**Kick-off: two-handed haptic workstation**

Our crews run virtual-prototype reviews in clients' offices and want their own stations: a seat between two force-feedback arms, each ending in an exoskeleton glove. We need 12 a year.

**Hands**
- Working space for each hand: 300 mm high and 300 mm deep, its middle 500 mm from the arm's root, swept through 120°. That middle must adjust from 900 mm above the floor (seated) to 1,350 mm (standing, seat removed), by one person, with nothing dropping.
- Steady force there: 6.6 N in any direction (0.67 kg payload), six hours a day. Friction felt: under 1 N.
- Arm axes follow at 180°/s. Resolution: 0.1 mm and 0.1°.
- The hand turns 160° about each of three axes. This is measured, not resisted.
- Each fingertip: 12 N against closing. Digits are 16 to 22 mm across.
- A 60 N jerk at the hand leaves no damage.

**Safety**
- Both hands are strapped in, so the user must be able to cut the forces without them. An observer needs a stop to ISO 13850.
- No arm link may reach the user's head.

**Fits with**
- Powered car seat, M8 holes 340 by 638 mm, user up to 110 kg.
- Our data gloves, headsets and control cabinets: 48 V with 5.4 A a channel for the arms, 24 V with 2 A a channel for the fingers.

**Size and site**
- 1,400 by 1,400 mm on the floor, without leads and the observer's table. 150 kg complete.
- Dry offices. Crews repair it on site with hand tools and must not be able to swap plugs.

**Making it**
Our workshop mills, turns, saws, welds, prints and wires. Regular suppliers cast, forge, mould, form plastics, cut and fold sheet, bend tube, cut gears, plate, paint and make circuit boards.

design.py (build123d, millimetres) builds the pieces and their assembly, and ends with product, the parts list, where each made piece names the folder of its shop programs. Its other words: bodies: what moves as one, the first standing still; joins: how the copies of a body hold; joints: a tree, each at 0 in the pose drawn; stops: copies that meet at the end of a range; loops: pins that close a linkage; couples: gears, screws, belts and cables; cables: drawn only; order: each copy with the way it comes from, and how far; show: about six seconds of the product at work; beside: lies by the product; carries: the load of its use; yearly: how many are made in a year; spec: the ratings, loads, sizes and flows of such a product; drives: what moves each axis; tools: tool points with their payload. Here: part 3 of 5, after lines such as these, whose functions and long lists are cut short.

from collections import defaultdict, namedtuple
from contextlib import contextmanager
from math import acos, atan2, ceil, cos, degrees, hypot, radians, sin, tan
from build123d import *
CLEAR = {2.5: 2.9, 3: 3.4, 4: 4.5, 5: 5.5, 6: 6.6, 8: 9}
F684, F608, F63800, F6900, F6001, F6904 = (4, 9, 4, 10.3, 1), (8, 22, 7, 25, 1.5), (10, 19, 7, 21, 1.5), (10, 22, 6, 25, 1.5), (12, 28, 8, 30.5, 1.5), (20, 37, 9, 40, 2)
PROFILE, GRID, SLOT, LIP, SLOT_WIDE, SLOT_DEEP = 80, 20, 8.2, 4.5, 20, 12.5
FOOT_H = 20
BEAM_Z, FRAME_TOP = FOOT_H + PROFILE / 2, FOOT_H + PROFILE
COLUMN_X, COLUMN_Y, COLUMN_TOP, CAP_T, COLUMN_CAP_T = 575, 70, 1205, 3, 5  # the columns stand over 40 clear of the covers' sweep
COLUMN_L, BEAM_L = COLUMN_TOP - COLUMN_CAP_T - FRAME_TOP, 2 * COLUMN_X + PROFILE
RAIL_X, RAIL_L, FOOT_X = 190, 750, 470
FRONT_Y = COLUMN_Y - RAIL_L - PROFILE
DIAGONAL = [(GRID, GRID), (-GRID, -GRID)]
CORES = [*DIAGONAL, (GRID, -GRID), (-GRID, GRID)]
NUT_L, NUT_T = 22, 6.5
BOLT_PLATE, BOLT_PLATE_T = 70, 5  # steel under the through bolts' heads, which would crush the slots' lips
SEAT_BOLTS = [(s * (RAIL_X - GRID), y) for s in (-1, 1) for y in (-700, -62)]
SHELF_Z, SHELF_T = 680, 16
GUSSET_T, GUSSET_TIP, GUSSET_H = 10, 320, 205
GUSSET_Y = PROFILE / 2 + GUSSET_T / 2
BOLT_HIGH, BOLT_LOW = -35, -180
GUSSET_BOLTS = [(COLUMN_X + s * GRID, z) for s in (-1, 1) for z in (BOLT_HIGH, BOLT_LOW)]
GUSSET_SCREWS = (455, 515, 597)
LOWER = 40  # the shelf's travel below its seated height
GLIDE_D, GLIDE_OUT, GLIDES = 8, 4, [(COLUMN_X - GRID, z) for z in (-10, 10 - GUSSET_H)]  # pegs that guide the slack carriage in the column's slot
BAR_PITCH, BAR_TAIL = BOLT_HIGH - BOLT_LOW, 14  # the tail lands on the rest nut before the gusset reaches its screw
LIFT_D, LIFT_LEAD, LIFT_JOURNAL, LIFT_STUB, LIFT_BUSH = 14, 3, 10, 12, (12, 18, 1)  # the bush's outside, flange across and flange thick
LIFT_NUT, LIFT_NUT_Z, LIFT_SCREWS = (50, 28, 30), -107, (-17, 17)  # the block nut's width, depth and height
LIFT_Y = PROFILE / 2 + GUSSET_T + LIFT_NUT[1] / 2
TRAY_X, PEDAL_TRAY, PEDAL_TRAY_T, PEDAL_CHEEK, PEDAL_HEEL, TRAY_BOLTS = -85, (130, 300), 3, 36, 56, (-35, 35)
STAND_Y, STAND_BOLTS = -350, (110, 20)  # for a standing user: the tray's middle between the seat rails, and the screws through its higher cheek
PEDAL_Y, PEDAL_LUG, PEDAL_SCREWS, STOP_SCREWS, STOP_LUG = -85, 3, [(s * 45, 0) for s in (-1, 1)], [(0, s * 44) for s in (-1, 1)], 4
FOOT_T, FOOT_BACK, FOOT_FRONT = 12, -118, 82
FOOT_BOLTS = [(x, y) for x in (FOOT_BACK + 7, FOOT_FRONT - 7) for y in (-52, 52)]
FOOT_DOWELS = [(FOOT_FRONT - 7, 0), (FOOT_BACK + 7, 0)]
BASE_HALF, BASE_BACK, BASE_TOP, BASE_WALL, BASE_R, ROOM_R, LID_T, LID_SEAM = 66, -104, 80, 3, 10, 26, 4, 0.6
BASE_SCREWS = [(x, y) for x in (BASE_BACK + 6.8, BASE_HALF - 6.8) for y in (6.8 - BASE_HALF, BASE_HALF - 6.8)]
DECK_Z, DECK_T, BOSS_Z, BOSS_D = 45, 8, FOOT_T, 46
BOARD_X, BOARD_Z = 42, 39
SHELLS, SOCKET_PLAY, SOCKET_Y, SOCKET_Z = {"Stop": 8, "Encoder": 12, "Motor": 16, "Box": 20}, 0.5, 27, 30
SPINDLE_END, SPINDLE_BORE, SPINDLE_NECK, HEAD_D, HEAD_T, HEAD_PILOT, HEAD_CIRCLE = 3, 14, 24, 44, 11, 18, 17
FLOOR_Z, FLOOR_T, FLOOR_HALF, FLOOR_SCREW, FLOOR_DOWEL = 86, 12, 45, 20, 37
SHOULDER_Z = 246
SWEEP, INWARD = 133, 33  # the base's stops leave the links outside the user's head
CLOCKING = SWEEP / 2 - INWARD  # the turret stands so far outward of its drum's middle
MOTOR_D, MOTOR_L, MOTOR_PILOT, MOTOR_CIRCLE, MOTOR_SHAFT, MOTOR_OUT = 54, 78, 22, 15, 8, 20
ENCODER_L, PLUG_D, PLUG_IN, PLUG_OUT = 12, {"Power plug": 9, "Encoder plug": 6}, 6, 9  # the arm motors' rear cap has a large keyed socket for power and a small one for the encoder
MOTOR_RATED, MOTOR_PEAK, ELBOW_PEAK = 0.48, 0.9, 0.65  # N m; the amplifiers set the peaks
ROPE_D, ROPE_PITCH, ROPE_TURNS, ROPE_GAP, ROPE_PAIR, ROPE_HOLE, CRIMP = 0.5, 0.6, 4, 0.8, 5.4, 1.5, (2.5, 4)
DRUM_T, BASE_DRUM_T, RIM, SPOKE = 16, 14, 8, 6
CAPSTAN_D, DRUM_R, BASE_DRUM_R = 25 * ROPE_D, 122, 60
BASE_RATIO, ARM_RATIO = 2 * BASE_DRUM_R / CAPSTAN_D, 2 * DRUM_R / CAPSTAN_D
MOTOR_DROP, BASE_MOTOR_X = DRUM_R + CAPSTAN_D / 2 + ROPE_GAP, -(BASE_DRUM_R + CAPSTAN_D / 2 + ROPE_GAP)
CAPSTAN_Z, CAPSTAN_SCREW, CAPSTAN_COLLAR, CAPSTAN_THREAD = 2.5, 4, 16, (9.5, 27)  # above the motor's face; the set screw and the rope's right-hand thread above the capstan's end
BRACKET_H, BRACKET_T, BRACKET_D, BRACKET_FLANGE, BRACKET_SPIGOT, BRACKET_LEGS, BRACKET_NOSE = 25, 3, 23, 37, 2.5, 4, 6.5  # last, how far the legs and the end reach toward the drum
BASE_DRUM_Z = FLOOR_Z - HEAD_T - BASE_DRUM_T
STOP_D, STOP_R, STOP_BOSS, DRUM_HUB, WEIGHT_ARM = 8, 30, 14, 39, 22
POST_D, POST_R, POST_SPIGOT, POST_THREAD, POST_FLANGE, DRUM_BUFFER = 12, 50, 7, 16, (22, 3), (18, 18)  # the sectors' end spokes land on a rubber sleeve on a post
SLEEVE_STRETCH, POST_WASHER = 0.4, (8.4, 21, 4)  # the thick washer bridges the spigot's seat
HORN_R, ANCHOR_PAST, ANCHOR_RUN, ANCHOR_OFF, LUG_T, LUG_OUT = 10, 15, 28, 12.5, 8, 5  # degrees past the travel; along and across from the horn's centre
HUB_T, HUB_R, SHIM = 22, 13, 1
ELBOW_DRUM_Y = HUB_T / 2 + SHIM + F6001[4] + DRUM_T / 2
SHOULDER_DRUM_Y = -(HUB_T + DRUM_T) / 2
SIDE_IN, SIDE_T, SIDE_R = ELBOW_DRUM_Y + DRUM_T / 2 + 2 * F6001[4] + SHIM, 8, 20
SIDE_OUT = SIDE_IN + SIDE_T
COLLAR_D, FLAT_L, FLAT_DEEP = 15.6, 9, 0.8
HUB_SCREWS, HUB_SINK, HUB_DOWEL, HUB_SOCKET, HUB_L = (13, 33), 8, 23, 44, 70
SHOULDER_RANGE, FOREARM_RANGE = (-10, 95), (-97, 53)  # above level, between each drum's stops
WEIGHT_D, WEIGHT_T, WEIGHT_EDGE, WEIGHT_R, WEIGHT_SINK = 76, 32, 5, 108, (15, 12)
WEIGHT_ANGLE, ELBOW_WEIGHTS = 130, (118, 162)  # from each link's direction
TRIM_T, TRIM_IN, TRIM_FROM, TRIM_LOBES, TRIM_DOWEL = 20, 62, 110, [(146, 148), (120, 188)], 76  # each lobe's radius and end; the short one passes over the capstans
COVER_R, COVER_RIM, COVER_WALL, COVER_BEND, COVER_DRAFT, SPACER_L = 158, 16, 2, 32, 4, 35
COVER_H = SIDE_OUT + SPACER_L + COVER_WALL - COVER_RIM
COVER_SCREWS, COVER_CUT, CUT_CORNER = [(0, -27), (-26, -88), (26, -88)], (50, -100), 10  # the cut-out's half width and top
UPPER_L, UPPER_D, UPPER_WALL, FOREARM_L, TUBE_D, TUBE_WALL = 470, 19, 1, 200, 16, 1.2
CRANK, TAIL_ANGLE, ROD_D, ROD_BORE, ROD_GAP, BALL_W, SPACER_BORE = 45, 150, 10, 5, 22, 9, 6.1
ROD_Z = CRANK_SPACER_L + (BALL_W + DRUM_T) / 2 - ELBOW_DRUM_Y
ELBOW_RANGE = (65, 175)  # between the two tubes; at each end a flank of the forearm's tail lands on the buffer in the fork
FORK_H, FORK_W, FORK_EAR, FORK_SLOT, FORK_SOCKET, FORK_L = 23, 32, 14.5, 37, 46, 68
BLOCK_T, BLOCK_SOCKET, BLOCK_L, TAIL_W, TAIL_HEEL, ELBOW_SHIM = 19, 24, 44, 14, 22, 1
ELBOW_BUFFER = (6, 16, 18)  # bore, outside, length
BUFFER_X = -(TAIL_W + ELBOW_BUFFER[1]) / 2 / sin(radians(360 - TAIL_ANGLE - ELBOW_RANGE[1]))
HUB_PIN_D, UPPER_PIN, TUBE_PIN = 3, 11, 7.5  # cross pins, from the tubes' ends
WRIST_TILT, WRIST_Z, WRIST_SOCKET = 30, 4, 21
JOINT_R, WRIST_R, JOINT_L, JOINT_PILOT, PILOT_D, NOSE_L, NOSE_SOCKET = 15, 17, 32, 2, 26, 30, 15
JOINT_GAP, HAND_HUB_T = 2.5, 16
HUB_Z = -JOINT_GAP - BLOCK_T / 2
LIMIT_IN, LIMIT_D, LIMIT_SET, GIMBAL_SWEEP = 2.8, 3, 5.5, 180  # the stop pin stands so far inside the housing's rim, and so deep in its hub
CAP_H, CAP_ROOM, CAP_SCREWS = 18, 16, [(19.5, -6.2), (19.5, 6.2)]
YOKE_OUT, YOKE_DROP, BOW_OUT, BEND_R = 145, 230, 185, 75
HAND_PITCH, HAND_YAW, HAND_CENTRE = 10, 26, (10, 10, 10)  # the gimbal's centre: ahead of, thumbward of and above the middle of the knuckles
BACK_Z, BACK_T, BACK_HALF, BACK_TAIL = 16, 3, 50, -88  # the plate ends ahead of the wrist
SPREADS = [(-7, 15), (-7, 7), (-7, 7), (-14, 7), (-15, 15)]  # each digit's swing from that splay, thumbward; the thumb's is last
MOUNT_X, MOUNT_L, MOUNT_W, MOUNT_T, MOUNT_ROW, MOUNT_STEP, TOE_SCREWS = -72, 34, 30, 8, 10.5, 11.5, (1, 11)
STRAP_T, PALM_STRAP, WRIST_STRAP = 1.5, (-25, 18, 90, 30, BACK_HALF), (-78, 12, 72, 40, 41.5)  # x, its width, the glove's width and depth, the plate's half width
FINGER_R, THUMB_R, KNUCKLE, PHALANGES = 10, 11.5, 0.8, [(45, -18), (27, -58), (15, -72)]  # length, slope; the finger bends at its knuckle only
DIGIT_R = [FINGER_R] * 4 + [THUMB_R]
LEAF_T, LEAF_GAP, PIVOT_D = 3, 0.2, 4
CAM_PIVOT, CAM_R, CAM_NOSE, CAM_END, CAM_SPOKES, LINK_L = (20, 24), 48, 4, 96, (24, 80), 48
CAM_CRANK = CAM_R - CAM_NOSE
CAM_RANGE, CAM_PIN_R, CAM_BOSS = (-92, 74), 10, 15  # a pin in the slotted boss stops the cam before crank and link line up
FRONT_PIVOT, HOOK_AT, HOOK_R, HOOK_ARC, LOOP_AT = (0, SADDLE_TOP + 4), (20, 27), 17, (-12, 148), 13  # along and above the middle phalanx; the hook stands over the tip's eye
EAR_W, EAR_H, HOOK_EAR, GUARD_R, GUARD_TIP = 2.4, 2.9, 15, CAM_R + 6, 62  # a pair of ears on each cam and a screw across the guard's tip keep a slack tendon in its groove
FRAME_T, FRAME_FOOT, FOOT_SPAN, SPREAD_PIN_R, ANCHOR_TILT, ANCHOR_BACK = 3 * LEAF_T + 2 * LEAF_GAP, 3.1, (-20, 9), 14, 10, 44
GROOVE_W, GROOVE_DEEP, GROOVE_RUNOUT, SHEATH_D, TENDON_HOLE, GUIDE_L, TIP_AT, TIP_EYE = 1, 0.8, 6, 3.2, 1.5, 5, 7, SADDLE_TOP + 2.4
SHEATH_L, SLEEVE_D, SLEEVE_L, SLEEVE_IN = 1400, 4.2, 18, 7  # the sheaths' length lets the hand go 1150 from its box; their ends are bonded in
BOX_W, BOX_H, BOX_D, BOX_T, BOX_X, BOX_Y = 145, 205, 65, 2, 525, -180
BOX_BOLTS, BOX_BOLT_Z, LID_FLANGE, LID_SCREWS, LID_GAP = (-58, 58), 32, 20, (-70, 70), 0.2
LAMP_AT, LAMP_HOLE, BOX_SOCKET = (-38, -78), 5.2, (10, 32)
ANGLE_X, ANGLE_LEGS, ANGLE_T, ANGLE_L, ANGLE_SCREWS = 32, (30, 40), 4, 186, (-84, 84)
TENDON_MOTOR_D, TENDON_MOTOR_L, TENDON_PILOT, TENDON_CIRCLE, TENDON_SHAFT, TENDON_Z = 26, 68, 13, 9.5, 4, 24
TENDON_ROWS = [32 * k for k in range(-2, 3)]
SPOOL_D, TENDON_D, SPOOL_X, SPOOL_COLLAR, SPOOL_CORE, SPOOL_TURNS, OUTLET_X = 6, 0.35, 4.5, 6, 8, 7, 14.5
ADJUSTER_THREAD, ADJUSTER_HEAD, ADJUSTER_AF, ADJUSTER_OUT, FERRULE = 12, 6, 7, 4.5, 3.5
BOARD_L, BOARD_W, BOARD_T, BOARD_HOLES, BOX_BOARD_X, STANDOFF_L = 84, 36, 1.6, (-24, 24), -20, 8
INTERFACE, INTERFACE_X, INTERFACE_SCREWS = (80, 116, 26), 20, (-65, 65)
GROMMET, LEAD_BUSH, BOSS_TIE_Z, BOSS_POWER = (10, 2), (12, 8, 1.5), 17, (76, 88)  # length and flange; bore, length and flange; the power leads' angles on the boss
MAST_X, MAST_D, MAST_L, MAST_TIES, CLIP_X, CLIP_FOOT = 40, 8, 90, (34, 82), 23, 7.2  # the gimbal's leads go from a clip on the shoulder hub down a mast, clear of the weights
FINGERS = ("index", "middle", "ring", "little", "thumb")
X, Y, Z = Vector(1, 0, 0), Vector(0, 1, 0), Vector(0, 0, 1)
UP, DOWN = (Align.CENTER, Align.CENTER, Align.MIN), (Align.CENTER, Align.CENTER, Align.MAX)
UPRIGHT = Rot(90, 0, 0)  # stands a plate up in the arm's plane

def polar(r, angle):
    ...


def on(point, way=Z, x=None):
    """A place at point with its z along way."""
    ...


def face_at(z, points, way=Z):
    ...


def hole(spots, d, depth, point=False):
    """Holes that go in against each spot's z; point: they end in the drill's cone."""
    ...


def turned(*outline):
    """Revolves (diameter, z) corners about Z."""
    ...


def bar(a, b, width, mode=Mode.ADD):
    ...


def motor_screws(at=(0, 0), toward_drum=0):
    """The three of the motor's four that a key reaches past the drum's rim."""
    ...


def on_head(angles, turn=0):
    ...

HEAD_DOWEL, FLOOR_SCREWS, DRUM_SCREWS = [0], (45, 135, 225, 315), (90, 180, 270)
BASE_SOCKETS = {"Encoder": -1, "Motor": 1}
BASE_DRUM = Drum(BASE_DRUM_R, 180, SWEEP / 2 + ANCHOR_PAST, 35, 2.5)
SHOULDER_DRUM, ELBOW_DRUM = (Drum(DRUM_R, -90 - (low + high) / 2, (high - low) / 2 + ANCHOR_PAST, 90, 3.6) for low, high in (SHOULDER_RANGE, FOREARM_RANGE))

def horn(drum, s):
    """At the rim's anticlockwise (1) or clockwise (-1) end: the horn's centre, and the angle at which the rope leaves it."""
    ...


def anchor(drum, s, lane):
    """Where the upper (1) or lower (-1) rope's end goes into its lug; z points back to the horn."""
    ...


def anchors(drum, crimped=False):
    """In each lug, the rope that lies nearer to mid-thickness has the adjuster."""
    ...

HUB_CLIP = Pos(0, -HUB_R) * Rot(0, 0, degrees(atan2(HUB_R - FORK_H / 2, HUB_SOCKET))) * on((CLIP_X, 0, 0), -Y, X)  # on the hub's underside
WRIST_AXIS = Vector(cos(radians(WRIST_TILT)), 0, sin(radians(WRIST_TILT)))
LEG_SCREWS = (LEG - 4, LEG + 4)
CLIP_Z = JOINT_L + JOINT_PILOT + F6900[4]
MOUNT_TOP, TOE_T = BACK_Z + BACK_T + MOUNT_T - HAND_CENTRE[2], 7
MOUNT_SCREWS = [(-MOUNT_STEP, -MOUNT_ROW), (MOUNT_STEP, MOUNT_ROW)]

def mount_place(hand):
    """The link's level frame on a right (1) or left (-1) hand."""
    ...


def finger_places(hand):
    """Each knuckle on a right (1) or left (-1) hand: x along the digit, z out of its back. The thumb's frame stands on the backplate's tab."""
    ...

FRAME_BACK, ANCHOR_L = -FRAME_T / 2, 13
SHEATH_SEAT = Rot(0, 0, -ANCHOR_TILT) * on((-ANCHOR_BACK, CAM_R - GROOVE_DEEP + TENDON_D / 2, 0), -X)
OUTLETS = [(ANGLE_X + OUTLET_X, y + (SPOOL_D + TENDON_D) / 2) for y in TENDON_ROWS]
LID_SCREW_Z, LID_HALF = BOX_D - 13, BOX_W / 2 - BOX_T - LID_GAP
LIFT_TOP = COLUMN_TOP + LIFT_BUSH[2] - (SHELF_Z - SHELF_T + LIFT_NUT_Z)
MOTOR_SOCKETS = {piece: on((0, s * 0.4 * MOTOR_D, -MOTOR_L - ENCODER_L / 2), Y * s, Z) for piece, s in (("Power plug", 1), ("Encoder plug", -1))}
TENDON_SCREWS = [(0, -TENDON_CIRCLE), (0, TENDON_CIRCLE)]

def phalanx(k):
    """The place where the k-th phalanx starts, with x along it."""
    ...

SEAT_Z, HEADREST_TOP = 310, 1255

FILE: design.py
def make_headset():
    """Parked on the headrest: the crown pad's underside is the origin, and the two displays hang in front."""
    with BuildPart() as part:
        with BuildSketch(Plane.XY.offset(-28)):
            with Locations((0, -14)):
                RectangleRounded(222, 150, 50)
                RectangleRounded(212, 140, 45, mode=Mode.SUBTRACT)
        extrude(amount=24)
        with BuildSketch(Plane.YZ.offset(-16)):
            with Locations((-14, -6)):
                Ellipse(75, 50)
                Ellipse(70, 45, mode=Mode.SUBTRACT)
                Rectangle(160, 60, align=(Align.CENTER, Align.MAX), mode=Mode.SUBTRACT)
        extrude(amount=32)
        Cylinder(14, 40, align=UP)
        with BuildSketch(Plane.XZ.offset(86)):
            Polygon((-14, -42), (14, -42), (30, 8), (12, 34), (-12, 34), (-30, 8), align=None)
            with Locations((0, -24)):
                Rectangle(90, 14)
        extrude(amount=34)
        with BuildSketch(Plane.XZ.offset(100)):
            with Locations((-42, -62), (42, -62)):
                RectangleRounded(56, 92, 9)
        extrude(amount=62, taper=3)
        with BuildSketch(Plane.XZ.offset(100)):
            with Locations((-42, -68), (42, -68)):
                RectangleRounded(50, 74, 7)
        extrude(amount=59, taper=3, mode=Mode.SUBTRACT)
        with Locations(*[(x, -162, z) for x in (-42, 42) for z in (-56, -98)]):
            Box(56, 2, 1.2, mode=Mode.SUBTRACT)  # seams across each display's front
        with Locations(*[(0, -120, z) for z in (-6, 4, 14)]):
            Box(28, 3, 3)  # ribs on the brow box
        with BuildSketch(Plane.XY.offset(-50)):
            with Locations((0, 84)):
                RectangleRounded(120, 50, 16)  # the rear box balances the displays
        extrude(amount=66)
    return part.part


RUNNER_T = 5


def make_seat_base():
    (left, front), (_, back) = SEAT_BOLTS[:2]
    with BuildPart() as part:
        with Locations(*[(s * left, (front + back) / 2, FRAME_TOP) for s in (-1, 1)]):
            Box(36, back - front + 30, RUNNER_T, align=UP)
            Box(36, back - front - 50, 36, align=UP)
        with BuildSketch(Plane.XY.offset(FRAME_TOP + 36)):
            with Locations((0, -400)):
                RectangleRounded(440, 470, 50)
        extrude(amount=SEAT_Z - FRAME_TOP - 36)
        with BuildLine() as release:
            FilletPolyline((-140, -630, 150), (-140, -745, 150), (140, -745, 150), (140, -630, 150), radius=35)
        with BuildSketch(Plane(release.line @ 0, z_dir=release.line % 0)):
            Circle(6)
        sweep(path=release.line)
        hole(face_at(FRAME_TOP + RUNNER_T, SEAT_BOLTS), CLEAR[8], RUNNER_T)
    return part.part


TABLE, MONITOR, SCREEN, CHIN, CHIN_T, MONITOR_LIFT = (520, 440, 620), (452, 385, 50), (364, 291), 57, 4, 90
TABLE_LEG = 35
STOP_AT = on((TABLE[0] / 2 - 25, 25 - (TABLE[1] + TABLE_LEG) / 2, 480), -Y, X)  # on the table's outer front leg


def make_table():
    w, d, h = TABLE
    with BuildPart() as part:
        with Locations((0, 0, h)):
            Box(w, d, 45, align=DOWN)
        with GridLocations(w - 50, d - 50, 2, 2):
            Box(TABLE_LEG, TABLE_LEG, h - 45, align=UP)
        hole([STOP_AT * Pos(spot) for spot in STOP_SCREWS], 2.8, 18)
    return part.part


def make_monitor():
    """Its face lies on y = 0, its lower edge bows from z = 6 at the sides to z = -14 in the middle."""
    w, h, d = MONITOR
    with BuildPart() as part:
        with BuildSketch(Plane.XZ) as front:
            with BuildLine():
                Polyline((-w / 2, 6), (-w / 2, h), (w / 2, h), (w / 2, 6))
                ThreePointArc((w / 2, 6), (0, -14), (-w / 2, 6))
            make_face()
            fillet(front.vertices(), 10)
        extrude(amount=-d)
        fillet(part.faces().sort_by(Axis.Y)[0].edges(), 4)
        with Locations(on((0, 0, CHIN + SCREEN[1] / 2), -Y, X)):
            Box(SCREEN[0] + 3, SCREEN[1] + 3, 8, align=DOWN, mode=Mode.SUBTRACT)
        with BuildSketch(Plane.XZ.offset(-16)):  # seam between bezel and back
            add(front.sketch_local)
            offset(front.sketch_local, -0.8, mode=Mode.SUBTRACT)
        extrude(amount=-1.2, mode=Mode.SUBTRACT)
        with BuildSketch(Plane.XZ):  # the raised chin that carries the buttons
            with Locations((0, CHIN - 6)):
                RectangleRounded(w - 22, 130, 48, align=(Align.CENTER, Align.MAX))
            offset(front.sketch_local, -4.5, mode=Mode.INTERSECT)
        extrude(amount=CHIN_T, taper=30)
        for d, spots in ((7, (-182, -166, -150, -134, -118, 118, 158)), (10, (186,))):
            with Locations(*[on((x, -CHIN_T, 20), -Y) for x in spots]):
                Cylinder(d / 2, 2, align=UP)
        with Locations(on((0, -CHIN_T, 20), -Y)):
            Cone(17, 15, 2, align=UP)  # round boss in the chin's middle
    return part.part


def make_screen():
    with BuildPart() as part:
        with Locations(on((0, 8, CHIN + SCREEN[1] / 2), -Y, X)):
            Box(*SCREEN, 2, align=UP)
    return part.part


def make_monitor_stand():
    with BuildPart() as part:
        with BuildSketch():
            Ellipse(188, 85)
        extrude(amount=14)
        fillet(part.faces().sort_by(Axis.Z)[-1].edges(), 6)
        with BuildSketch(Plane.XZ.offset(-20)):
            Polygon((-152, 14), (152, 14), (135, MONITOR_LIFT + 10), (60, 260), (-60, 260), (-135, MONITOR_LIFT + 10), align=None)
        extrude(amount=-26)
        with BuildSketch(Plane.XZ.offset(-20)):  # a rib down each edge of the neck
            for s in (-1, 1):
                Polygon(*[(s * x, z) for x, z in ((143, 14), (152, 14), (139, MONITOR_LIFT - 10), (130, MONITOR_LIFT - 10))][::s], align=None)
        extrude(amount=12, taper=5)
        with BuildSketch(Plane.XZ.offset(-20)):  # the tilt hinge's boss
            with Locations((0, MONITOR_LIFT - 18)):
                SlotOverall(56, 18)
        extrude(amount=10, taper=25)
    return part.part


def make_foot_switch():
    """It rises toward the toes."""
    with BuildPart() as part:
        with BuildSketch(Plane.YZ) as side:
            Polygon((-50, 0), (50, 0), (50, 20), (-50, 34), align=None)
            fillet(side.vertices().sort_by(Axis.Y)[2:], 6)
        extrude(amount=38, both=True)
        with BuildSketch():
            bar(*PEDAL_SCREWS, 14)
        extrude(amount=PEDAL_LUG)
        hole(face_at(PEDAL_LUG, PEDAL_SCREWS), CLEAR[4], PEDAL_LUG)
    return part.part


def make_stop_button():
    with BuildPart() as part:
        with BuildSketch():
            RectangleRounded(68, 68, 6)
        extrude(amount=52)
        with BuildSketch():
            bar(*STOP_SCREWS, 16)
        extrude(amount=STOP_LUG)
        turned((0, 52), (28, 52), (28, 70), (40, 72), (40, 78), (30, 83), (0, 84))
        hole(face_at(STOP_LUG, STOP_SCREWS), CLEAR[4], STOP_LUG)
        with Locations(*face_at(STOP_LUG, STOP_SCREWS)):
            Cone(2, 4, 2, align=DOWN, mode=Mode.SUBTRACT)
    return part.part


# ---------------------------------------------------------------- Where each copy goes, and in which order

places, bodies = defaultdict(list), defaultdict(list, frame=[])
order, joins, joints, stops, loops, couples, drives, tools, cables = ([] for _ in range(9))
benches = [order]
HERE, SIDES = Location(), (("right", -1), ("left", 1))


def at(frame, point=(0, 0, 0)):
    return (frame * Pos(Vector(point))).position


def toward(frame, way):
    return at(frame, way) - at(frame)


def step(names, way, travel=0):
    """way: a direction, a list of moves from the place outward, or a word for what is done in place."""
    how = {"in_place": way} if isinstance(way, str) else {"path": way} if isinstance(way, list) else {"from": way, "travel": travel} if way else {}
    benches[-1].append({"put": names, **how})


def copy_of(piece, body, place):
    places[piece].append(place)
    bodies[body].append(name := f"{piece}-{len(places[piece])}")
    return name


def fit(piece, body, place, way=None, travel=40, joined=None):
    """One copy, which comes from way (in its own coordinates); joined: (copy, kind)."""
    name = copy_of(piece, body, place)
    step([name], way if way is None or isinstance(way, str) else toward(place, way), travel)
    if joined:
        joins.append([name, *joined])
    return name


def drive(piece, body, frame, spots, travel=30, joined=None):
    """Screws, pins and the like, each going in against its spot's z."""
    names = [copy_of(piece, body, frame * spot) for spot in spots]
    alike = all((toward(spot, Z) - toward(spots[0], Z)).length < 1e-6 for spot in spots)
    for some, spot in [(names, spots[0])] if alike else zip([[n] for n in names], spots):
        step(some, toward(frame * spot, Z), travel)
    joins.extend([name, *joined] for name in names if joined)
    return names


def unit(fixed, moving, place, way=None, travel=20):
    """The two parts of a bought unit, each as (piece, body)."""
    names = [copy_of(*fixed, place), copy_of(*moving, place)]
    step(names, way and toward(place, way), travel)
    return names


def bearing(size, housing, shaft, place, seat_in, way=Z, travel=12):
    outer, inner = unit((f"{size} outer ring", housing), (f"{size} inner ring", shaft), place, way, travel)
    joins.append([outer, seat_in, "press"])
    return inner


@contextmanager
def group(name, way, travel=0):
    """What is built aside, and then put in from way."""
    benches.append([])
    yield
    order.append({"group": name, "steps": benches.pop()})
    step(["@" + name], way, travel)


def hinge(name, parent, child, frame, axis=Z, travel=None, now=0, **more):
    joints.append({"name": name, "type": "hinge", "on": parent, "moves": child, "at": at(frame), "axis": toward(frame, axis),
                   **({"range": [round(v - now, 1) for v in travel]} if travel else {}), **more})


def through_bolts(place, cores):
    fit("Bolt plate", "frame", place, Z, 10)
    drive("Screw M8x100", "frame", place, face_at(BOLT_PLATE_T, cores), 105)

def build_frame():
    lying = lambda y: on((-BEAM_L / 2, y, BEAM_Z), X, -Y)
    feet = [on((s * FOOT_X, y, FOOT_H + LIP), -Z, X * s) for y in (COLUMN_Y + GRID, FRONT_Y - GRID) for s in (-1, 1)]
    fit("Rear beam", "frame", lying(COLUMN_Y))
    for place in feet[:2]:
        fit("Slot nut", "frame", place, X, BEAM_L / 2 - FOOT_X + NUT_L)
    columns = {}
    for side, s in SIDES:
        columns[side] = fit("Column", "frame", Pos(s * COLUMN_X, COLUMN_Y, FRAME_TOP), Z)
        through_bolts(on((s * COLUMN_X, COLUMN_Y, FOOT_H), -Z, X), CORES)
    for s in (-1, 1):
        fit("Seat rail", "frame", on((s * RAIL_X, COLUMN_Y - PROFILE / 2, BEAM_Z), -Y, X), Z)
    for x, y in sorted(SEAT_BOLTS, key=lambda p: -p[1]):
        fit("Slot nut", "frame", on((x, y, FRAME_TOP - LIP), Z, Y), -X, y - FRONT_Y)
    for y in STAND_BOLTS:  # the pedal tray's second mount; short screws keep its nuts in place until the tray comes with its own
        spot = on((PROFILE / 2 - RAIL_X - LIP, STAND_Y + y, BEAM_Z - GRID), X, Y)
        fit("Slot nut", "frame", spot, -X, STAND_Y + y - FRONT_Y)
        drive("Washer M8", "frame", spot, [Pos(0, 0, LIP)], 5)
        drive("Button screw M8x12", "frame", spot, [Pos(0, 0, LIP + 1.6)], 15)
    fit("Front beam", "frame", lying(FRONT_Y), X)
    for x in TRAY_BOLTS:
        fit("Slot nut", "frame", on((TRAY_X + x, FRONT_Y - PROFILE / 2 + LIP, BEAM_Z - GRID), -Y, X), X, BEAM_L / 2 - TRAY_X - x + NUT_L)
    for y, way in ((COLUMN_Y + PROFILE / 2, Y), (FRONT_Y - PROFILE / 2, -Y)):
        for s in (-1, 1):
            through_bolts(on((s * RAIL_X, y, BEAM_Z), way, -X * way.Y), [(-dx * way.Y, dz) for dx, dz in DIAGONAL])
    for place in feet[2:]:
        fit("Slot nut", "frame", place, X, BEAM_L / 2 - FOOT_X + NUT_L)
    drive("Levelling foot", "frame", HERE, [place * Pos(0, 0, LIP) for place in feet], 15)
    for cap in [lying(y) * end for y in (COLUMN_Y, FRONT_Y) for end in (Pos(0, 0, BEAM_L), Rot(180, 0, 90))]:
        fit("End cap", "frame", cap, Z, 10)
        drive("Button screw M8x16", "frame", cap, face_at(CAP_T, DIAGONAL))
    return columns


def build_carriage(side, s, column):
    """The shelf on its two gussets, which a lead screw sets for height and eight screws then clamp to the column."""
    body, screw_b, top = f"{side} shelf", f"{side} lift screw", SHELF_Z - SHELF_T
    behind = Pos(0, COLUMN_Y)
    in_slot = lambda x, f, z: behind * on((s * x, f * (PROFILE / 2 - LIP), z), Y * f, Z)
    rest = in_slot(COLUMN_X - GRID, 1, top + BOLT_LOW - BAR_TAIL - NUT_L - LOWER)
    stop_nut = fit("Slot nut", "frame", rest, X, COLUMN_TOP - at(rest).Z + NUT_L)
    drive("Washer M8", "frame", rest, [Pos(0, 0, LIP)], 5)
    drive("Button screw M8x12", "frame", rest, [Pos(0, 0, LIP + 1.6)], 15)
    bars = [fit("Slot bar", body, in_slot(COLUMN_X + dx, f, top + BOLT_LOW + (BAR_PITCH - BAR_TAIL) / 2), X, COLUMN_TOP - top - BOLT_LOW + BAR_TAIL + NUT_L) for f in (1, -1) for dx in (-GRID, GRID)]
    for f in (-1, 1):
        gusset = fit("Gusset", body, behind * on((0, f * GUSSET_Y, top), -Y * s, X * s), Z * -s * f)
        drive("Screw M8x22", body, behind, [on((s * x, f * (PROFILE / 2 + GUSSET_T), top + z), Y * f) for x, z in GUSSET_BOLTS])
        drive("Glide pin", body, behind, [on((s * x, f * (PROFILE / 2 - GLIDE_OUT), top + z), Y * f) for x, z in GLIDES], 20, (gusset, "press"))
    shelf = fit("Shelf", body, on((0, 0, SHELF_Z - SHELF_T / 2), Z * s, X * s), -X, 100)
    drive("Screw M5x25", body, behind, face_at(SHELF_Z, [(s * x, f * GUSSET_Y) for x in GUSSET_SCREWS for f in (-1, 1)]))
    lift, top_cap = behind * Pos(s * COLUMN_X, LIFT_Y, top + LIFT_NUT_Z), behind * Pos(s * COLUMN_X, 0, COLUMN_TOP - COLUMN_CAP_T)
    nut, screw = unit(("Lift nut", body), ("Lift screw", screw_b), lift, Y)
    drive("Screw M5x35", body, lift, [on((x, LIFT_NUT[1] / 2, 0), Y) for x in LIFT_SCREWS], 40)
    cap = fit("Column cap", "frame", top_cap, Z, 25)
    drive("Button screw M8x16", "frame", top_cap, face_at(COLUMN_CAP_T, DIAGONAL))
    fit("Lift bush", "frame", top_cap * Pos(0, LIFT_Y, COLUMN_CAP_T), Z, 20, (cap, "press"))
    fit("Washer M8", screw_b, lift * Pos(0, 0, LIFT_TOP), Z, 15)
    fit("Stop nut M8", screw_b, lift * Pos(0, 0, LIFT_TOP + 1.6), Z, 15)
    rise = COLUMN_TOP - COLUMN_CAP_T - SHELF_Z
    joints.append({"name": f"{side} column", "type": "slide", "on": "frame", "moves": body, "at": (s * COLUMN_X, COLUMN_Y, top), "axis": Z, "range": [-LOWER, rise], "holds_by": [gusset, column]})
    stops.extend([{"joint": f"{side} column", "at": -LOWER, "between": [bars[0], stop_nut]}, {"joint": f"{side} column", "at": rise, "between": [shelf, cap]}])
    hinge(screw_b, "frame", screw_b, lift)
    couples.append({"follows": screw_b, "drive": f"{side} column", "ratio": -360 / LIFT_LEAD, "between": [screw, nut], "unit": True})
    return shelf


def build_motor(name, carrier, place, drum_way, ratio, follows, travel):
    with group(f"{name} motor", toward(place, -Z), travel):
        motor = unit(("Arm motor", carrier), ("Arm rotor", name), place)
        capstan = fit("Capstan", name, place * Pos(0, 0, CAPSTAN_Z), Z, MOTOR_OUT)
        drive("Set screw M3x4", name, place, [on((MOTOR_SHAFT / 2 - 0.5 + 4, 0, CAPSTAN_Z + CAPSTAN_SCREW), X)], 10)
    foot = place * on((0, 0, SIDE_T), Z, drum_way)
    with group(f"{name} bracket", toward(foot, Z), BRACKET_H + 5):
        bracket = fit("Capstan bracket", carrier, foot)
        ring = bearing("F684", carrier, name, foot * Pos(0, 0, BRACKET_H), bracket)
    joins.append([ring, capstan, "glue"])  # it slides onto the journal with medium-strength retaining compound, so that no press loads the motor's bearings
    drive("Button screw M3x16", carrier, foot, face_at(BRACKET_T, motor_screws()))
    hinge(name, carrier, name, place)
    couples.append({"follows": name, "drive": follows, "ratio": ratio, "cable": True})
    return motor


def plug_in(body, place, motor, *onward):
    """The harness is laid before the motors come, and a motor comes off without it."""
    for piece, spot in MOTOR_SOCKETS.items():
        plug = copy_of(piece, body, place * spot)
        step([plug], [toward(place * spot, Z * (PLUG_IN + 1)), *onward])
        joins.append([plug, motor[0], "press"])


def adjusters(body, place, drum):
    """Each rope's adjuster, locked by a nut on the back of one lug, and its crimp on the back of the other."""
    for k, spot in enumerate(anchors(drum), 1):
        back = place * spot * Rot(180, 0, 0) * Pos(0, 0, LUG_T)
        with group(f"{body} adjuster {k}", toward(back, Z), ADJUSTER_THREAD - ADJUSTER_OUT + 0.5):
            fit("Cable adjuster", body, back * Pos(0, 0, ADJUSTER_OUT) * Rot(0, 0, 30))
            fit("Thin nut M4", body, back * Rot(0, 0, 30), -Z, ADJUSTER_THREAD)
    drive("Rope crimp", body, place, [spot * Rot(180, 0, 0) * Pos(0, 0, LUG_T) for spot in anchors(drum, crimped=True)], 3)


def arm_drive(ratio, peak=MOTOR_PEAK):
    return {"rated": round(MOTOR_RATED * ratio, 1), "peak": round(peak * ratio, 1), "speed": 180, "brake": False}


def end_stops(pin, other):
    """The joint made last ends where its pin or buffer meets the ends of the slot or window."""
    stops.extend({"joint": joints[-1]["name"], "at": end, "between": [pin, other]} for end in joints[-1]["range"])


def panel_socket(kind, body, place, wall):
    name = fit(f"{kind} socket", body, place, Z, 15)
    fit(f"Panel nut M{SHELLS[kind]}", body, place * on((0, 0, -wall), -Z, X), Z, 12)
    return name


def lead_plug(kind, body, place, socket_name):
    fit(f"{kind} lead plug", body, place * Pos(0, 0, 13), Z, 12, (socket_name, "press"))


BASE_MOTOR = Pos(BASE_MOTOR_X, 0, DECK_Z)
SIDE_MOTORS = {f: on((0, f * SIDE_OUT, SHOULDER_Z - MOTOR_DROP), -Y * f, Z * f) for f in (-1, 1)}  # power plug to the rear


def tie(body, tube, place, d):
    fit(f"Cable tie {d}", body, place, "tied", joined=(tube, "tie"))


def build_base(side, hand, base, turret, shelf, now):
    fixed, body, deck_top = f"{side} shelf", f"{side} turret", DECK_Z + DECK_T
    spindle, floor_top = turret * Rot(0, 0, hand * CLOCKING), FLOOR_Z + FLOOR_T
    inlets = {kind: base * on((BASE_BACK, s * SOCKET_Y, SOCKET_Z), -X, Z) for kind, s in BASE_SOCKETS.items()}
    drive("Dowel 5x20", fixed, base, face_at(-12, FOOT_DOWELS), 15, (shelf, "press"))
    with group(f"{side} base", Z, 60):
        housing = fit("Base housing", fixed, base)
        rings = [bearing("F6904", fixed, body, base * spot, housing) for spot in (on((0, 0, deck_top)), on((0, 0, BOSS_Z), -Z))]
        pin, = drive("Stop pin 8x20", fixed, base, face_at(DECK_Z + 2, [(STOP_R, 0)]), 15, (housing, "press"))
        sockets = {kind: panel_socket(kind, fixed, inlet, BASE_WALL) for kind, inlet in inlets.items()}
        board = base * on((BOARD_X, 0, BOARD_Z), -Z, Y)
        fit("Buffer board", fixed, board, Z)
        drive("Screw M3x8", fixed, board, face_at(BOARD_T, [(x, 0) for x in BOARD_HOLES]))
        motor = build_motor(f"{side} base rotor", fixed, base * BASE_MOTOR, X, -BASE_RATIO, f"{side} base", 70)
        with group(f"{side} spindle", Z, 80):
            shaft = fit("Turret shaft", body, spindle)
            drive("Dowel 5x20", body, spindle, face_at(FLOOR_Z - HEAD_T / 2 - 10, on_head(HEAD_DOWEL)), 20, (shaft, "press"))
            middle = spindle * Pos(0, 0, BASE_DRUM_Z + BASE_DRUM_T / 2)
            drum = fit("Base drum", body, middle, -Z, 80)
            drive("Screw M4x20", body, spindle, face_at(BASE_DRUM_Z, on_head(DRUM_SCREWS), -Z))
            adjusters(body, middle, BASE_DRUM)  # a spanner reaches them from above, beside the side plates, with the lid's halves off
        joins.extend([ring, shaft, "press"] for ring in rings)
        fit("Locknut", body, spindle * on((0, 0, BOSS_Z - F6904[4]), -Z), Z, 15)
        fit("Lead bush", body, spindle * on((0, 0, SPINDLE_END), -Z), Z, 12, (shaft, "press"))
        fit("Foot plate", fixed, base, -Z, 60)
        drive("Screw M4x16", fixed, base, face_at(4.5, BASE_SCREWS, -Z))
    drive("Screw M6x25", fixed, base, face_at(FOOT_T, FOOT_BOLTS))
    plug_in(fixed, base * BASE_MOTOR, motor, -Z * GUSSET_H)
    for kind, inlet in inlets.items():
        lead_plug(kind, fixed, inlet, sockets[kind])
    floor = fit("Turret floor", body, turret * on((0, 0, FLOOR_Z if hand > 0 else floor_top), Z * hand, X), Z * hand, 20)
    drive("Screw M4x20", body, spindle, face_at(floor_top, on_head(FLOOR_SCREWS)))
    drive("Dowel 5x20", body, turret, [on((x, s * (SIDE_OUT - 20.5), FLOOR_Z + FLOOR_T / 2), Y * s) for s in (-1, 1) for x in (-FLOOR_DOWEL, FLOOR_DOWEL)], 20, (floor, "press"))
    fit("Lead grommet", body, turret * Pos(0, 0, floor_top), Z, 14, (shaft, "press"))
    tie(fixed, housing, base * on((0, 0, BOSS_TIE_Z), Z, -X), BOSS_D)
    for half in (Pos(0, 0, BASE_TOP), Pos(0, 0, BASE_TOP + LID_T) * Rot(180, 0, 0)):
        fit("Base lid", fixed, base * half, Y, BASE_HALF)
    drive("Button screw M4x12", fixed, base, face_at(BASE_TOP + LID_T, BASE_SCREWS))
    hinge(f"{side} base", fixed, body, turret, Z, sorted((hand * INWARD, hand * (INWARD - SWEEP))), now)
    end_stops(pin, drum)
    drives.append({"joint": f"{side} base", "by": motor, **arm_drive(BASE_RATIO)})
    return spindle


def build_side(side, turret, f, axis, follows):
    """The turret's side plate on the arm's right (-1) or left (1), with its motor and its stop."""
    body, outward = f"{side} turret", turret * on((0, f * SIDE_OUT, SHOULDER_Z), Y * f, X * -f)
    post_at = outward * on((0, -POST_R, -SIDE_T), -Z)
    with group(f"{side} {axis} side", [toward(outward, Z * 30), toward(outward, (0, 10, 60))]):  # over the lid's screws
        plate = fit("Side plate", body, outward * Pos(0, 0, -SIDE_T / 2))
        ring = bearing("F6001", body, f"{side} upper arm", outward * on((0, 0, -SIDE_T), -Z), plate)
        post = fit("Stop post", body, post_at, Z, 10)
        drive("Thick washer M8", body, outward, face_at(0, [(0, -POST_R)]), 5)
        drive("Button screw M8x16", body, outward, face_at(POST_WASHER[2], [(0, -POST_R)]), 20)
        buffer = fit("Drum buffer", body, post_at * Pos(0, 0, POST_FLANGE[1]), Z, 20, (post, "press"))
        motor = build_motor(f"{side} {axis} rotor", body, turret * SIDE_MOTORS[f], X * f, -f * ARM_RATIO, follows, 40)
    drive("Screw M5x16", body, outward, face_at(0, [(x, FLOOR_Z + FLOOR_T / 2 - SHOULDER_Z) for x in (-FLOOR_SCREW, FLOOR_SCREW)]))
    return motor, ring, buffer, outward


def tube_pin(body, block, place):
    drive("Dowel 2x18", body, place, [Pos(0, 0, -9)], 25, (block, "press"))


def hang_weight(body, place, screw):
    fit("Counterweight", body, place, Z, 10)
    drive(screw, body, place, [Pos(0, 0, WEIGHT_T - WEIGHT_SINK[1])], 64)


def build_arm(side, hand, turret, lift, tilt):
    """Shoulder, upper arm, elbow and forearm, in frames whose x runs along the link, y up and z to the arm's right."""
    carrier, upper_b, drum_b, rod_b, fore_b = (f"{side} {name}" for name in ("turret", "upper arm", "elbow drum", "rod", "forearm"))
    shoulder = turret * Pos(0, 0, SHOULDER_Z)
    upper, wheel = (shoulder * UPRIGHT * Rot(0, 0, angle) for angle in (lift, tilt))
    elbow = upper * Pos(UPPER_L, 0)
    fore = elbow * Rot(0, 0, tilt - lift)
    lift_motor, ring, lift_buffer, right = build_side(side, turret, -1, "shoulder", f"{side} shoulder")
    arm_drum, fore_drum = upper * Pos(0, 0, -SHOULDER_DRUM_Y), wheel * Pos(0, 0, -ELBOW_DRUM_Y)
    with group(f"{side} upper arm", toward(upper, -Z), 40):
        hub = fit("Shoulder hub", upper_b, upper)
        upper_tube = fit("Upper tube", upper_b, upper * on((HUB_SOCKET, 0, 0), X, -Z), Z, 30, (hub, "glue"))
        fork = fit("Elbow fork", upper_b, elbow, X, 30, (upper_tube, "glue"))
        for block, x in ((hub, HUB_SOCKET + UPPER_PIN), (fork, UPPER_L - FORK_SOCKET - UPPER_PIN)):
            drive("Dowel 3x22", upper_b, upper, [on((x, -11, 0), Y)], 30, (block, "press"))
        fold_buffer = fit("Elbow buffer", upper_b, elbow * Pos(BUFFER_X, 0, -ELBOW_BUFFER[2] / 2), Y, 25)
        fold_pin, = drive("Dowel 6x32", upper_b, elbow, face_at(-FORK_W / 2, [(BUFFER_X, 0)]), 35, (fork, "press"))
        joins.append([fold_buffer, fold_pin, "press"])
        elbow_rings = [bearing("F608", upper_b, fore_b, elbow * on((0, 0, s * FORK_W / 2), Z * s), fork) for s in (-1, 1)]
        drive("Dowel 5x20", upper_b, arm_drum, face_at(-DRUM_T / 2 - 10, [(HUB_DOWEL, 0)]), 12, (hub, "press"))
        lift_drum = fit("Shoulder drum", upper_b, arm_drum, Z, 15)
        drive("Screw M4x20", upper_b, arm_drum, face_at(DRUM_T / 2 - HUB_SINK, [(x, 0) for x in HUB_SCREWS]))
        adjusters(upper_b, arm_drum, SHOULDER_DRUM)
        fit("Lead clip", upper_b, upper * HUB_CLIP, Z, 10)
        drive("Button screw M3x6", upper_b, upper * HUB_CLIP, face_at(2, [(0, -CLIP_FOOT)]), 10)
        shaft = fit("Shoulder shaft", upper_b, upper, Z, 70)
        drive("Set screw M4x8", upper_b, upper, [on((FLAT_DEEP - F6001[0] / 2 - 8, 0, 0), -X)], 12)
        drive("Dowel 5x20", upper_b, arm_drum, face_at(-DRUM_T / 2 + 10, [polar(TRIM_DOWEL, WEIGHT_ANGLE)], -Z), 12, (lift_drum, "press"))
        fit("Trim weight", upper_b, arm_drum * Pos(0, 0, -DRUM_T / 2 - TRIM_T), -Z, 15)
        hang_weight(upper_b, arm_drum * Pos(polar(WEIGHT_R, WEIGHT_ANGLE) + Z * DRUM_T / 2), "Screw M8x50")
        fit("Shim 12", upper_b, upper * on((0, 0, -HUB_T / 2), -Z), Z, 30)
        with group(f"{side} elbow drum", toward(upper, -Z), 30):
            drum = fit("Elbow drum", drum_b, fore_drum)
            rings = [bearing("F6001", drum_b, upper_b, fore_drum * on((0, 0, s * DRUM_T / 2), Z * s), drum) for s in (-1, 1)]
            adjusters(drum_b, fore_drum, ELBOW_DRUM)
        fit("Shim 12", upper_b, upper * on((0, 0, F6001[4] + SHIM - SIDE_IN), -Z), Z, 15)
    tilt_motor, other, tilt_buffer, left = build_side(side, turret, 1, "elbow", f"{side} elbow drum")
    joins.extend([inner, shaft, "press"] for inner in (ring, other, *rings))
    for angle in ELBOW_WEIGHTS:
        hang_weight(drum_b, fore_drum * on(polar(WEIGHT_R, angle) - Z * DRUM_T / 2, -Z), "Screw M8x35")
    wrist = fore * Pos(FOREARM_L, 0) * Rot(0, 0, WRIST_TILT) * on((0, -WRIST_Z, 0), Y, -X)
    with group(f"{side} forearm", toward(upper, X), 70):
        block = fit("Elbow block", fore_b, fore)
        drive("Shim 8", fore_b, fore, [on((0, 0, s * BLOCK_T / 2), Z * s) for s in (-1, 1)], 5)
        tube = fit("Forearm tube", fore_b, fore * on((BLOCK_SOCKET, 0, 0), X, Y), Z, 25, (block, "glue"))
        housing = fit("Wrist housing", fore_b, wrist, -WRIST_AXIS, 20, (tube, "glue"))
        tube_pin(fore_b, block, fore * Pos(BLOCK_SOCKET + TUBE_PIN, 0))
        tube_pin(fore_b, housing, fore * Pos(FOREARM_L - WRIST_SOCKET - TUBE_PIN, 0))
    pin = fit("Elbow pin", fore_b, fore, Z, 42, (block, "press"))
    joins.extend([inner, pin, "press"] for inner in elbow_rings)
    fit("Clip 6", fore_b, fore * Pos(0, 0, -FORK_W / 2 - F608[4] - 0.72), -X, 15, (pin, "snap"))
    crank, tail = (frame * Pos(polar(CRANK, TAIL_ANGLE) + Z * ROD_Z) * Rot(0, 0, lift - tilt) for frame in (wheel, fore))
    with group(f"{side} rod", toward(upper, Y), 40):
        fit("Elbow rod", rod_b, crank * on((ROD_GAP, 0, 0), X))
        for holder, end in ((drum_b, crank), (fore_b, tail * Rot(0, 0, 180))):
            with group(f"{holder} rod end", toward(end, -X), 20):
                unit(("Rod end", rod_b), ("Rod end ball", holder), end)
                fit("Thin nut M6", rod_b, end * on((ROD_GAP - 3, 0, 0), X), Z, 20)
    fit("Crank spacer", drum_b, crank * on((0, 0, -BALL_W / 2), -Z, X), -Y, 40)
    drive("Button screw M6x25", drum_b, crank, [Pos(0, 0, BALL_W / 2)])
    fit("Crank spacer", fore_b, tail * Pos(0, 0, BALL_W / 2), Y, 20)
    drive("Button screw M6x30", fore_b, tail, [on((0, 0, -BALL_W / 2), -Z)], 35)
    fit("Stop nut M6", fore_b, tail * Pos(0, 0, BLOCK_T / 2 - ROD_Z), Z, 10)
    mast = copy_of("Lead mast", carrier, foot := turret * Pos(MAST_X, 0, FLOOR_Z + FLOOR_T))
    step([mast], [Z * 9, toward(turret, X * DRUM_R)])
    for z in MAST_TIES:
        tie(carrier, mast, foot * on((0, 0, z), Z, Y), MAST_D)
    for outward in (right, left):
        drive("Cover spacer", carrier, outward, face_at(0, COVER_SCREWS), 12)
        fit("Drive cover", carrier, outward * Pos(0, 0, COVER_RIM - SIDE_OUT), Z, COVER_H + 5)
        drive("Button screw M4x10", carrier, outward, face_at(SPACER_L + COVER_WALL, COVER_SCREWS), 12)
    for f, motor in ((-1, lift_motor), (1, tilt_motor)):
        plug_in(carrier, turret * SIDE_MOTORS[f], motor)
    hinge(f"{side} shoulder", carrier, upper_b, upper, Z, SHOULDER_RANGE, lift)
    end_stops(lift_buffer, lift_drum)
    # The inner end of the reach needs the whole fold; in its last 12 degrees the hand clears the drive cover only with the wrist turned up, so the controller resists there.
    hinge(f"{side} elbow", upper_b, fore_b, fore, Z, ELBOW_RANGE, 180 - lift + tilt)
    end_stops(fold_buffer, block)
    hinge(f"{side} elbow drum", carrier, drum_b, wheel, Z, FOREARM_RANGE, tilt)  # moved by the rod; with the shoulder near its ends, these stops come before the elbow's
    end_stops(tilt_buffer, drum)
    hinge(f"{side} crank", drum_b, rod_b, crank)
    loops.append({"between": [rod_b, fore_b], "at": at(tail), "axis": toward(tail, Z)})
    drives.extend([{"joint": f"{side} shoulder", "by": lift_motor, **arm_drive(ARM_RATIO)}, {"joint": f"{side} elbow", "by": tilt_motor, "with": f"{side} shoulder", **arm_drive(ARM_RATIO, ELBOW_PEAK)}])
    return dict(shoulder=shoulder, upper=upper, fore=fore, wrist=wrist, arm_drum=arm_drum, fore_drum=fore_drum, upper_tube=upper_tube, forearm_tube=tube), housing


def build_gimbal_joint(name, parent, child, place, housing, hub_piece, angle, middle, sign, size="F63800", r=JOINT_R, **more):
    """Bearings, shaft, encoder and cap in a housing, then the next link's hub on the shaft."""
    hub_at = place * Rot(0, 0, sign * angle)
    with group(f"{name} shaft", toward(place, -Z), 55):  # the front bearing is pressed against the shaft's collar, and then into the housing by its flange
        shaft = fit("Gimbal shaft", child, hub_at)
        front = bearing(size, parent, child, place * on((0, 0, 0), -Z), housing, -Z, 55)
    rear = bearing(size, parent, child, place * on((0, 0, JOINT_L + JOINT_PILOT)), housing, Z, 20)  # pressed by both rings at once, with the anvil under shaft and housing
    joins.extend([ring, shaft, "press"] for ring in (front, rear))
    fit("Clip 7", child, hub_at * Pos(0, 0, CLIP_Z + 0.02), -X, 15, (shaft, "snap"))
    with group(f"{name} encoder", toward(place, Z), 22):
        cap = fit("Encoder cap", parent, place * Pos(0, 0, JOINT_L))
        encoder, wheel = unit(("Gimbal encoder", parent), ("Code wheel", child), place * Pos(0, 0, JOINT_L + CAP_ROOM), -Z, 20)
    joins.extend([[encoder, cap, "glue"], [wheel, shaft, "clamp"]])
    drive("Screw M2.5x20", parent, place, face_at(JOINT_L + CAP_H - 3, CAP_SCREWS))
    with group(f"{name} hub", toward(place, -Z), 70):
        hub = fit(hub_piece, child, hub_at)
        pin, = drive("Stop pin 3x10", child, hub_at, face_at(-JOINT_GAP - LIMIT_SET, [polar(r - LIMIT_IN, sign * (180 - middle))]), 12, (hub, "press"))
    joins.append([hub, shaft, "glue"])  # high-strength retaining compound with activator fills the slip fit, so that the hub can't rock about its cross pin
    drive("Dowel 3x28", child, hub_at, [on((0, -14, HUB_Z), Y)], 32, (hub, "press"))
    hinge(name, parent, child, place, Z, (sign * middle - GIMBAL_SWEEP / 2, sign * middle + GIMBAL_SWEEP / 2), sign * angle, **more)
    end_stops(pin, housing)
    return hub_at, hub


def build_bent_link(body, piece, hub_at, hub, out, drop):
    """A bent tube in its hub, with the next housing on its far end."""
    place = hub_at * on((out - JOINT_L / 2, 0, HUB_Z - drop), X, Z)
    tube = fit(piece, body, hub_at * Pos(0, 0, HUB_Z), X, 20, (hub, "glue"))
    housing = fit("Gimbal housing", body, place, -X, 20, (tube, "glue"))
    tube_pin(body, hub, hub_at * on((NOSE_SOCKET + TUBE_PIN, 0, HUB_Z), Y))
    tube_pin(body, housing, place * on((NOSE_SOCKET + TUBE_PIN, 0, JOINT_L / 2), Y))
    return place, tube, housing


def linkage(pivot):
    """The sector cam's angle and the link's, with the front cam's pivot there."""
    span = pivot - Vector(CAM_PIVOT)
    cam = degrees(atan2(span.Y, span.X) + acos((CAM_CRANK ** 2 + span.length ** 2 - LINK_L ** 2) / (2 * CAM_CRANK * span.length)))
    rest = span - polar(CAM_CRANK, cam)
    return cam, degrees(atan2(rest.Y, rest.X))


def build_finger(name, hand_b, plate, knuckle, r, curl, spread):
    frame_b, cam_b, link_b, finger_b = (f"{name} {part}" for part in ("frame", "cam", "link", "finger"))
    plane, swivel = knuckle * UPRIGHT, knuckle * Pos(0, 0, BACK_Z + BACK_T)
    finger, thicker = plane * Rot(0, 0, -curl), Pos(0, r - FINGER_R)
    middle, tip = finger * phalanx(1) * thicker, finger * phalanx(2) * Pos(TIP_AT, 0) * thicker
    pivot = at(plane.inverse() * middle, FRONT_PIVOT)
    cam, slope = linkage(pivot)
    root = plane * Pos(CAM_PIVOT)
    cam_at = root * Rot(0, 0, cam)
    link_at = root * Pos(polar(CAM_CRANK, cam)) * Rot(0, 0, slope)
    with group(f"{name} frame", toward(knuckle, Z), 30):
        frame = fit("Cam frame", frame_b, root)
        drive("Pivot bush", frame_b, swivel, [on((0, 0, LEAF_T), -Z)], 6, (frame, "press"))
        spread_pin, = drive("Stop pin 3x6", frame_b, swivel, [on((-SPREAD_PIN_R, 0, FRAME_FOOT), -Z)], 6, (frame, "press"))
        drive("Button screw M3x6", frame_b, root, face_at(FRAME_BACK, [polar(GUARD_R, GUARD_TIP)], -Z), 8)
        fit("Tendon guide", frame_b, root * SHEATH_SEAT * on((0, 0, GUIDE_L - ANCHOR_L), -Z), Z, GUIDE_L + 1, (frame, "glue"))
        fit("Sheath ferrule", frame_b, root * SHEATH_SEAT * Pos(0, 0, -SLEEVE_IN), Z, SLEEVE_IN + 1, (frame, "glue"))
    spring = fit("Disc spring", hand_b, swivel * Pos(0, 0, FRAME_FOOT), Z, 5)
    drive("Pivot screw", hand_b, swivel, [HERE], 8)
    with group(f"{name} cam", toward(root, Z), 15):
        sector_cam = fit("Sector cam", cam_b, cam_at)
        drive("Pivot bush", cam_b, cam_at, [Pos(0, 0, -LEAF_T / 2)], 6, (sector_cam, "press"))
        cam_pin, = drive("Stop pin 3x6", cam_b, cam_at, face_at(LEAF_T / 2, [polar(CAM_PIN_R, CAM_SPOKES[1])], -Z), 6, (sector_cam, "press"))
    drive("Pivot screw", frame_b, root, [Pos(0, 0, FRAME_BACK + LEAF_T)], 10)
    with group(f"{name} link", toward(root, Z), 10):
        leaf = link_at * Pos(0, 0, LEAF_T / 2 + LEAF_GAP)
        link = fit("Finger link", link_b, leaf)
        drive("Pivot bush", link_b, leaf, [Pos(0, 0), Pos(LINK_L, 0)], 6, (link, "press"))
        fit("Front cam", finger_b, middle, -Z, 10)
        drive("Pivot screw", finger_b, plane, [Pos(pivot + Z * LEAF_T / 2)], 10)
        loop = fit("Finger loop", finger_b, middle, -Z, 10)
        drive("Thumb screw", finger_b, middle, [on((LOOP_AT, FRONT_PIVOT[1], -1.5 * LEAF_T), -Z)], 10)
    drive("Pivot screw", cam_b, link_at, [Pos(0, 0, LEAF_T / 2)], 10)
    hinge(f"{name} spread", hand_b, frame_b, swivel, Z, spread, holds_by=[spring, frame])
    end_stops(spread_pin, plate)
    hinge(name, frame_b, cam_b, root, Z, CAM_RANGE, cam)
    end_stops(cam_pin, frame)
    hinge(link_b, cam_b, link_b, link_at)
    loops.extend({"between": [link_b, finger_b], "at": at(plane, pivot + Z * z), "axis": toward(plane, Z)} for z in (-LEAF_T / 2, 1.5 * LEAF_T + LEAF_GAP))  # both ends of the front pivot
    return dict(name=name, root=root, finger=finger, middle=middle, tip=tip, loop=loop, kind="thumb" if r == THUMB_R else "finger")

def build_hand(side, hand, hub_at, curls):
    body = f"{side} hand"
    level = hub_at * on((0, 0, JOINT_L / 2 - BOW_OUT), X, -Z) * Rot(0, -HAND_PITCH, 0)
    frame = level * mount_place(hand).inverse()
    with group(f"{side} exoskeleton", toward(hub_at, -Z), 20):
        plate = fit(f"{side.title()} backplate", body, frame * Pos(0, 0, BACK_Z))
        mount = level * Pos(MOUNT_X, 0, MOUNT_TOP - MOUNT_T)
        fit("Mounting block", body, mount, Z, 10)
        drive("Screw M3x8", body, mount, face_at(MOUNT_T - 3, MOUNT_SCREWS), 12)
        rows = list(zip(FINGERS, finger_places(hand), DIGIT_R, curls, SPREADS))
        built = {name: build_finger(f"{side} {name}", body, plate, frame * place, r, curl, sorted(hand * end for end in spread))
                 for name, place, r, curl, spread in [rows[-1], *rows[:-1]][::hand]}  # from left to right, so that a driver reaches each pivot screw
        fingers = [built[name] for name in FINGERS]
        fit("Hand link", body, level * UPRIGHT, Y, 15)
        drive("Screw M3x14", body, mount, face_at(MOUNT_T + TOE_T, [(x, 0) for x in TOE_SCREWS]), 16)
    drive("Screw M3x20", body, hub_at, face_at(-JOINT_GAP - 6, [(x, 0) for x in LEG_SCREWS]), 22)
    glove_palm = copy_of(f"{side.title()} glove", body, frame)
    digits = [copy_of(f"Glove {f['kind']}", f"{f['name']} finger", f["finger"]) for f in fingers]
    step([glove_palm, *digits], "threaded")  # the user puts the glove on, and lays its fingers under the saddles
    for f, digit in zip(fingers, digits):
        finger_b = f"{f['name']} finger"
        for held, place in ((f["loop"], phalanx(1) * Pos(LOOP_AT, 0)), (fit("Tip ring", finger_b, f["tip"], X, 22), phalanx(2) * Pos(TIP_AT, 0))):
            joins.append([fit(f"{f['kind'].title()} strap", finger_b, f["finger"] * place, "threaded", joined=(held, "tie")), digit, "tie"])
        hinge(f"{f['name']} knuckle", body, finger_b, f["finger"], type="ball", flexes=digit)  # the user's own knuckle, which bends and spreads
    for piece, (x, *_) in (("Palm strap", PALM_STRAP), ("Wrist strap", WRIST_STRAP)):
        band_name = fit(piece, body, frame * Pos(x, 0, BACK_Z), "threaded", joined=(plate, "tie"))
        joins.append([band_name, glove_palm, "tie"])
    tools.append({"on": plate, "at": at(level), "payload_kg": 0.67})
    return frame, fingers


TENDON_RATIO = (CAM_R - GROOVE_DEEP + TENDON_D / 2) / ((SPOOL_D + TENDON_D) / 2)


def build_box(side, s, fingers):
    body = f"{side} shelf"
    box = on((s * BOX_X, BOX_Y, SHELF_Z - SHELF_T - BOX_H / 2), Y, X)
    angle, lid_at = box * Pos(ANGLE_X, 0, BOX_T), box * on((0, 0, BOX_D), -Z, -X)
    with group(f"{side} actuator box", -Y, 80):
        tray = fit("Box tray", body, box)
        drive("Clinch nut M5", body, box, [on((x, BOX_T - BOX_H / 2, BOX_BOLT_Z), Y) for x in BOX_BOLTS], 5, (tray, "press"))
        fit("Power lamp", body, box * on((*LAMP_AT, BOX_T + 1), -Z), -Z, 10, (tray, "glue"))
        inlet = box * on((BOX_SOCKET[0], BOX_H / 2, BOX_SOCKET[1]), Y, X)
        box_socket = panel_socket("Box", body, inlet, BOX_T)
        with group(f"{side} motor bank", toward(box, Z), 70):
            fit("Motor angle", body, angle)
            for f, y in zip(fingers, TENDON_ROWS):
                rotor, place = f"{f['name']} spool", angle * on((0, y, TENDON_Z), X, Z)
                motor = unit(("Tendon motor", body), ("Tendon rotor", rotor), place, -Z, 20)
                drive("Button screw M3x10", body, place, face_at(ANGLE_T, TENDON_SCREWS), 15)
                fit("Spool", rotor, place * Pos(0, 0, SPOOL_X), Z, 15)
                drive("Set screw M3x4", rotor, place, [on((TENDON_SHAFT / 2 - 0.5 + 4, 0, SPOOL_X + SPOOL_COLLAR / 2), X)], 8)
                hinge(rotor, body, rotor, place)
                couples.append({"follows": rotor, "drive": f["name"], "ratio": round(TENDON_RATIO, 1), "cable": True})
                drives.append({"joint": f["name"], "by": motor, "rated": 0.57, "peak": 1, "speed": 360, "brake": False})  # 12 N of tendon; 21 N at the motor's 0.068 N m
        drive("Button screw M4x6", body, box, face_at(0, [(ANGLE_X + OUTLET_X, y) for y in ANGLE_SCREWS], -Z), 12)
        drive("Cable adjuster", body, box, face_at(0, OUTLETS, -Z), 14)
        with group(f"{side} box lid", toward(box, Z), 25):
            lid = fit("Box lid", body, lid_at)
            drive("Standoff M3x8", body, lid_at, [on((BOX_BOARD_X, y, STANDOFF_L), -Z) for y in BOARD_HOLES], 10, (lid, "press"))
            inside = [on((f * (LID_HALF - BOX_T), y, BOX_D - LID_SCREW_Z), -X * f) for f in (-1, 1) for y in LID_SCREWS] + face_at(BOX_T, [(INTERFACE_X, y) for y in INTERFACE_SCREWS])
            drive("Clinch nut M3", body, lid_at, inside, 5, (lid, "press"))
            board = lid_at * Pos(BOX_BOARD_X, 0, STANDOFF_L) * Rot(0, 0, 90)
            fit("Buffer board", body, board, Z, 10)
            drive("Screw M3x8", body, board, face_at(BOARD_T, [(x, 0) for x in BOARD_HOLES]), 12)
            interface = lid_at * on((INTERFACE_X, 0, 0), -Z, -X)
            fit("Glove interface", body, interface, Z, 10)
            drive("Button screw M3x8", body, interface, face_at(3, [(0, y) for y in INTERFACE_SCREWS]), 10)
        for f in (-1, 1):
            drive("Button screw M3x6", body, box, [on((f * BOX_W / 2, y, LID_SCREW_Z), X * f) for y in LID_SCREWS], 10)
    drive("Screw M5x20", body, HERE, face_at(SHELF_Z, [(s * BOX_X + x, BOX_Y + BOX_BOLT_Z) for x in BOX_BOLTS]))
    lead_plug("Box", body, inlet, box_socket)
    return dict(box=box, angle=angle, box_board=board, interface=interface, inlet=inlet)


# ---------------------------------------------------------------- Ropes, tendons and leads

def spots_of(runs):
    """Each run is (body, frame, point, ...); a point that needs a set direction is [point, direction]."""
    return [(body, at(frame, p[0] if isinstance(p, list) else p), toward(frame, p[1]).normalized() if isinstance(p, list) else None) for body, frame, *points in runs for p in points]


def cable(d, finish, *runs):
    spots = spots_of(runs)
    aim = lambda k: sum(((b[1] - a[1]).normalized() for a, b in zip(spots[max(k - 1, 0):k + 1], spots[max(k - 1, 0) + 1:k + 2])), Vector()).normalized()
    cables.append({"d": d, "finish": finish, "through": [[body, p, way or aim(k)] for k, (body, p, way) in enumerate(spots)]})


def wrap(r, start, end, centre=(0, 0), z=(0, 0), every=20):
    """Points with their directions on an arc, or on a helix from one z to another."""
    n = int(abs(end - start) / every) + 1
    angles = [start + (end - start) * k / n for k in range(n + 1)]
    return [[Vector(centre) + polar(r, a) + Z * (z[0] + (z[1] - z[0]) * k / n), polar(1, a + (90 if end > start else -90))] for k, a in enumerate(angles)]


def backward(points):
    return [[point, -Vector(way)] for point, way in reversed(points)]


def drive_ropes(body, rotor, frame, drum, nip):
    """Each from one lug over its horn and along the rim, four right-hand turns round the capstan at the angle nip, and on to the other lug."""
    r, small = drum.r + ROPE_D / 2, CAPSTAN_D / 2
    for lane in (-1, 1):
        z, ends = {s: lane * ROPE_PAIR / 2 + ROPE_PITCH * (drum.r / small * (drum.middle - nip) / 360 - s * ROPE_TURNS / 2) for s in (1, -1)}, []
        for s in (1, -1):
            (centre, angle), lug, end = horn(drum, s), anchor(drum, s, lane), drum.middle + s * drum.half
            behind, z_end = ADJUSTER_OUT + 3 if lane == s else CRIMP[1], lug.position.Z
            ends.append([*[[at(lug, (0, 0, depth)), toward(lug, Z)] for depth in (-LUG_T - behind, 0)],
                         *wrap(HORN_R + ROPE_D / 2, angle, end, centre, (z_end, z_end), 31)[:-1], *wrap(r, end, nip + s * degrees(6 / r), z=(z_end, z[s]))])
        turns = wrap(small + ROPE_GAP / 2, nip + 180, nip + 180 + 360 * ROPE_TURNS, polar(drum.r + ROPE_GAP + small, nip), (z[1], z[-1]), 61)
        cable(ROPE_D, "steel", (body, frame, *ends[0]), (rotor, frame, *turns), (body, frame, *backward(ends[1])))
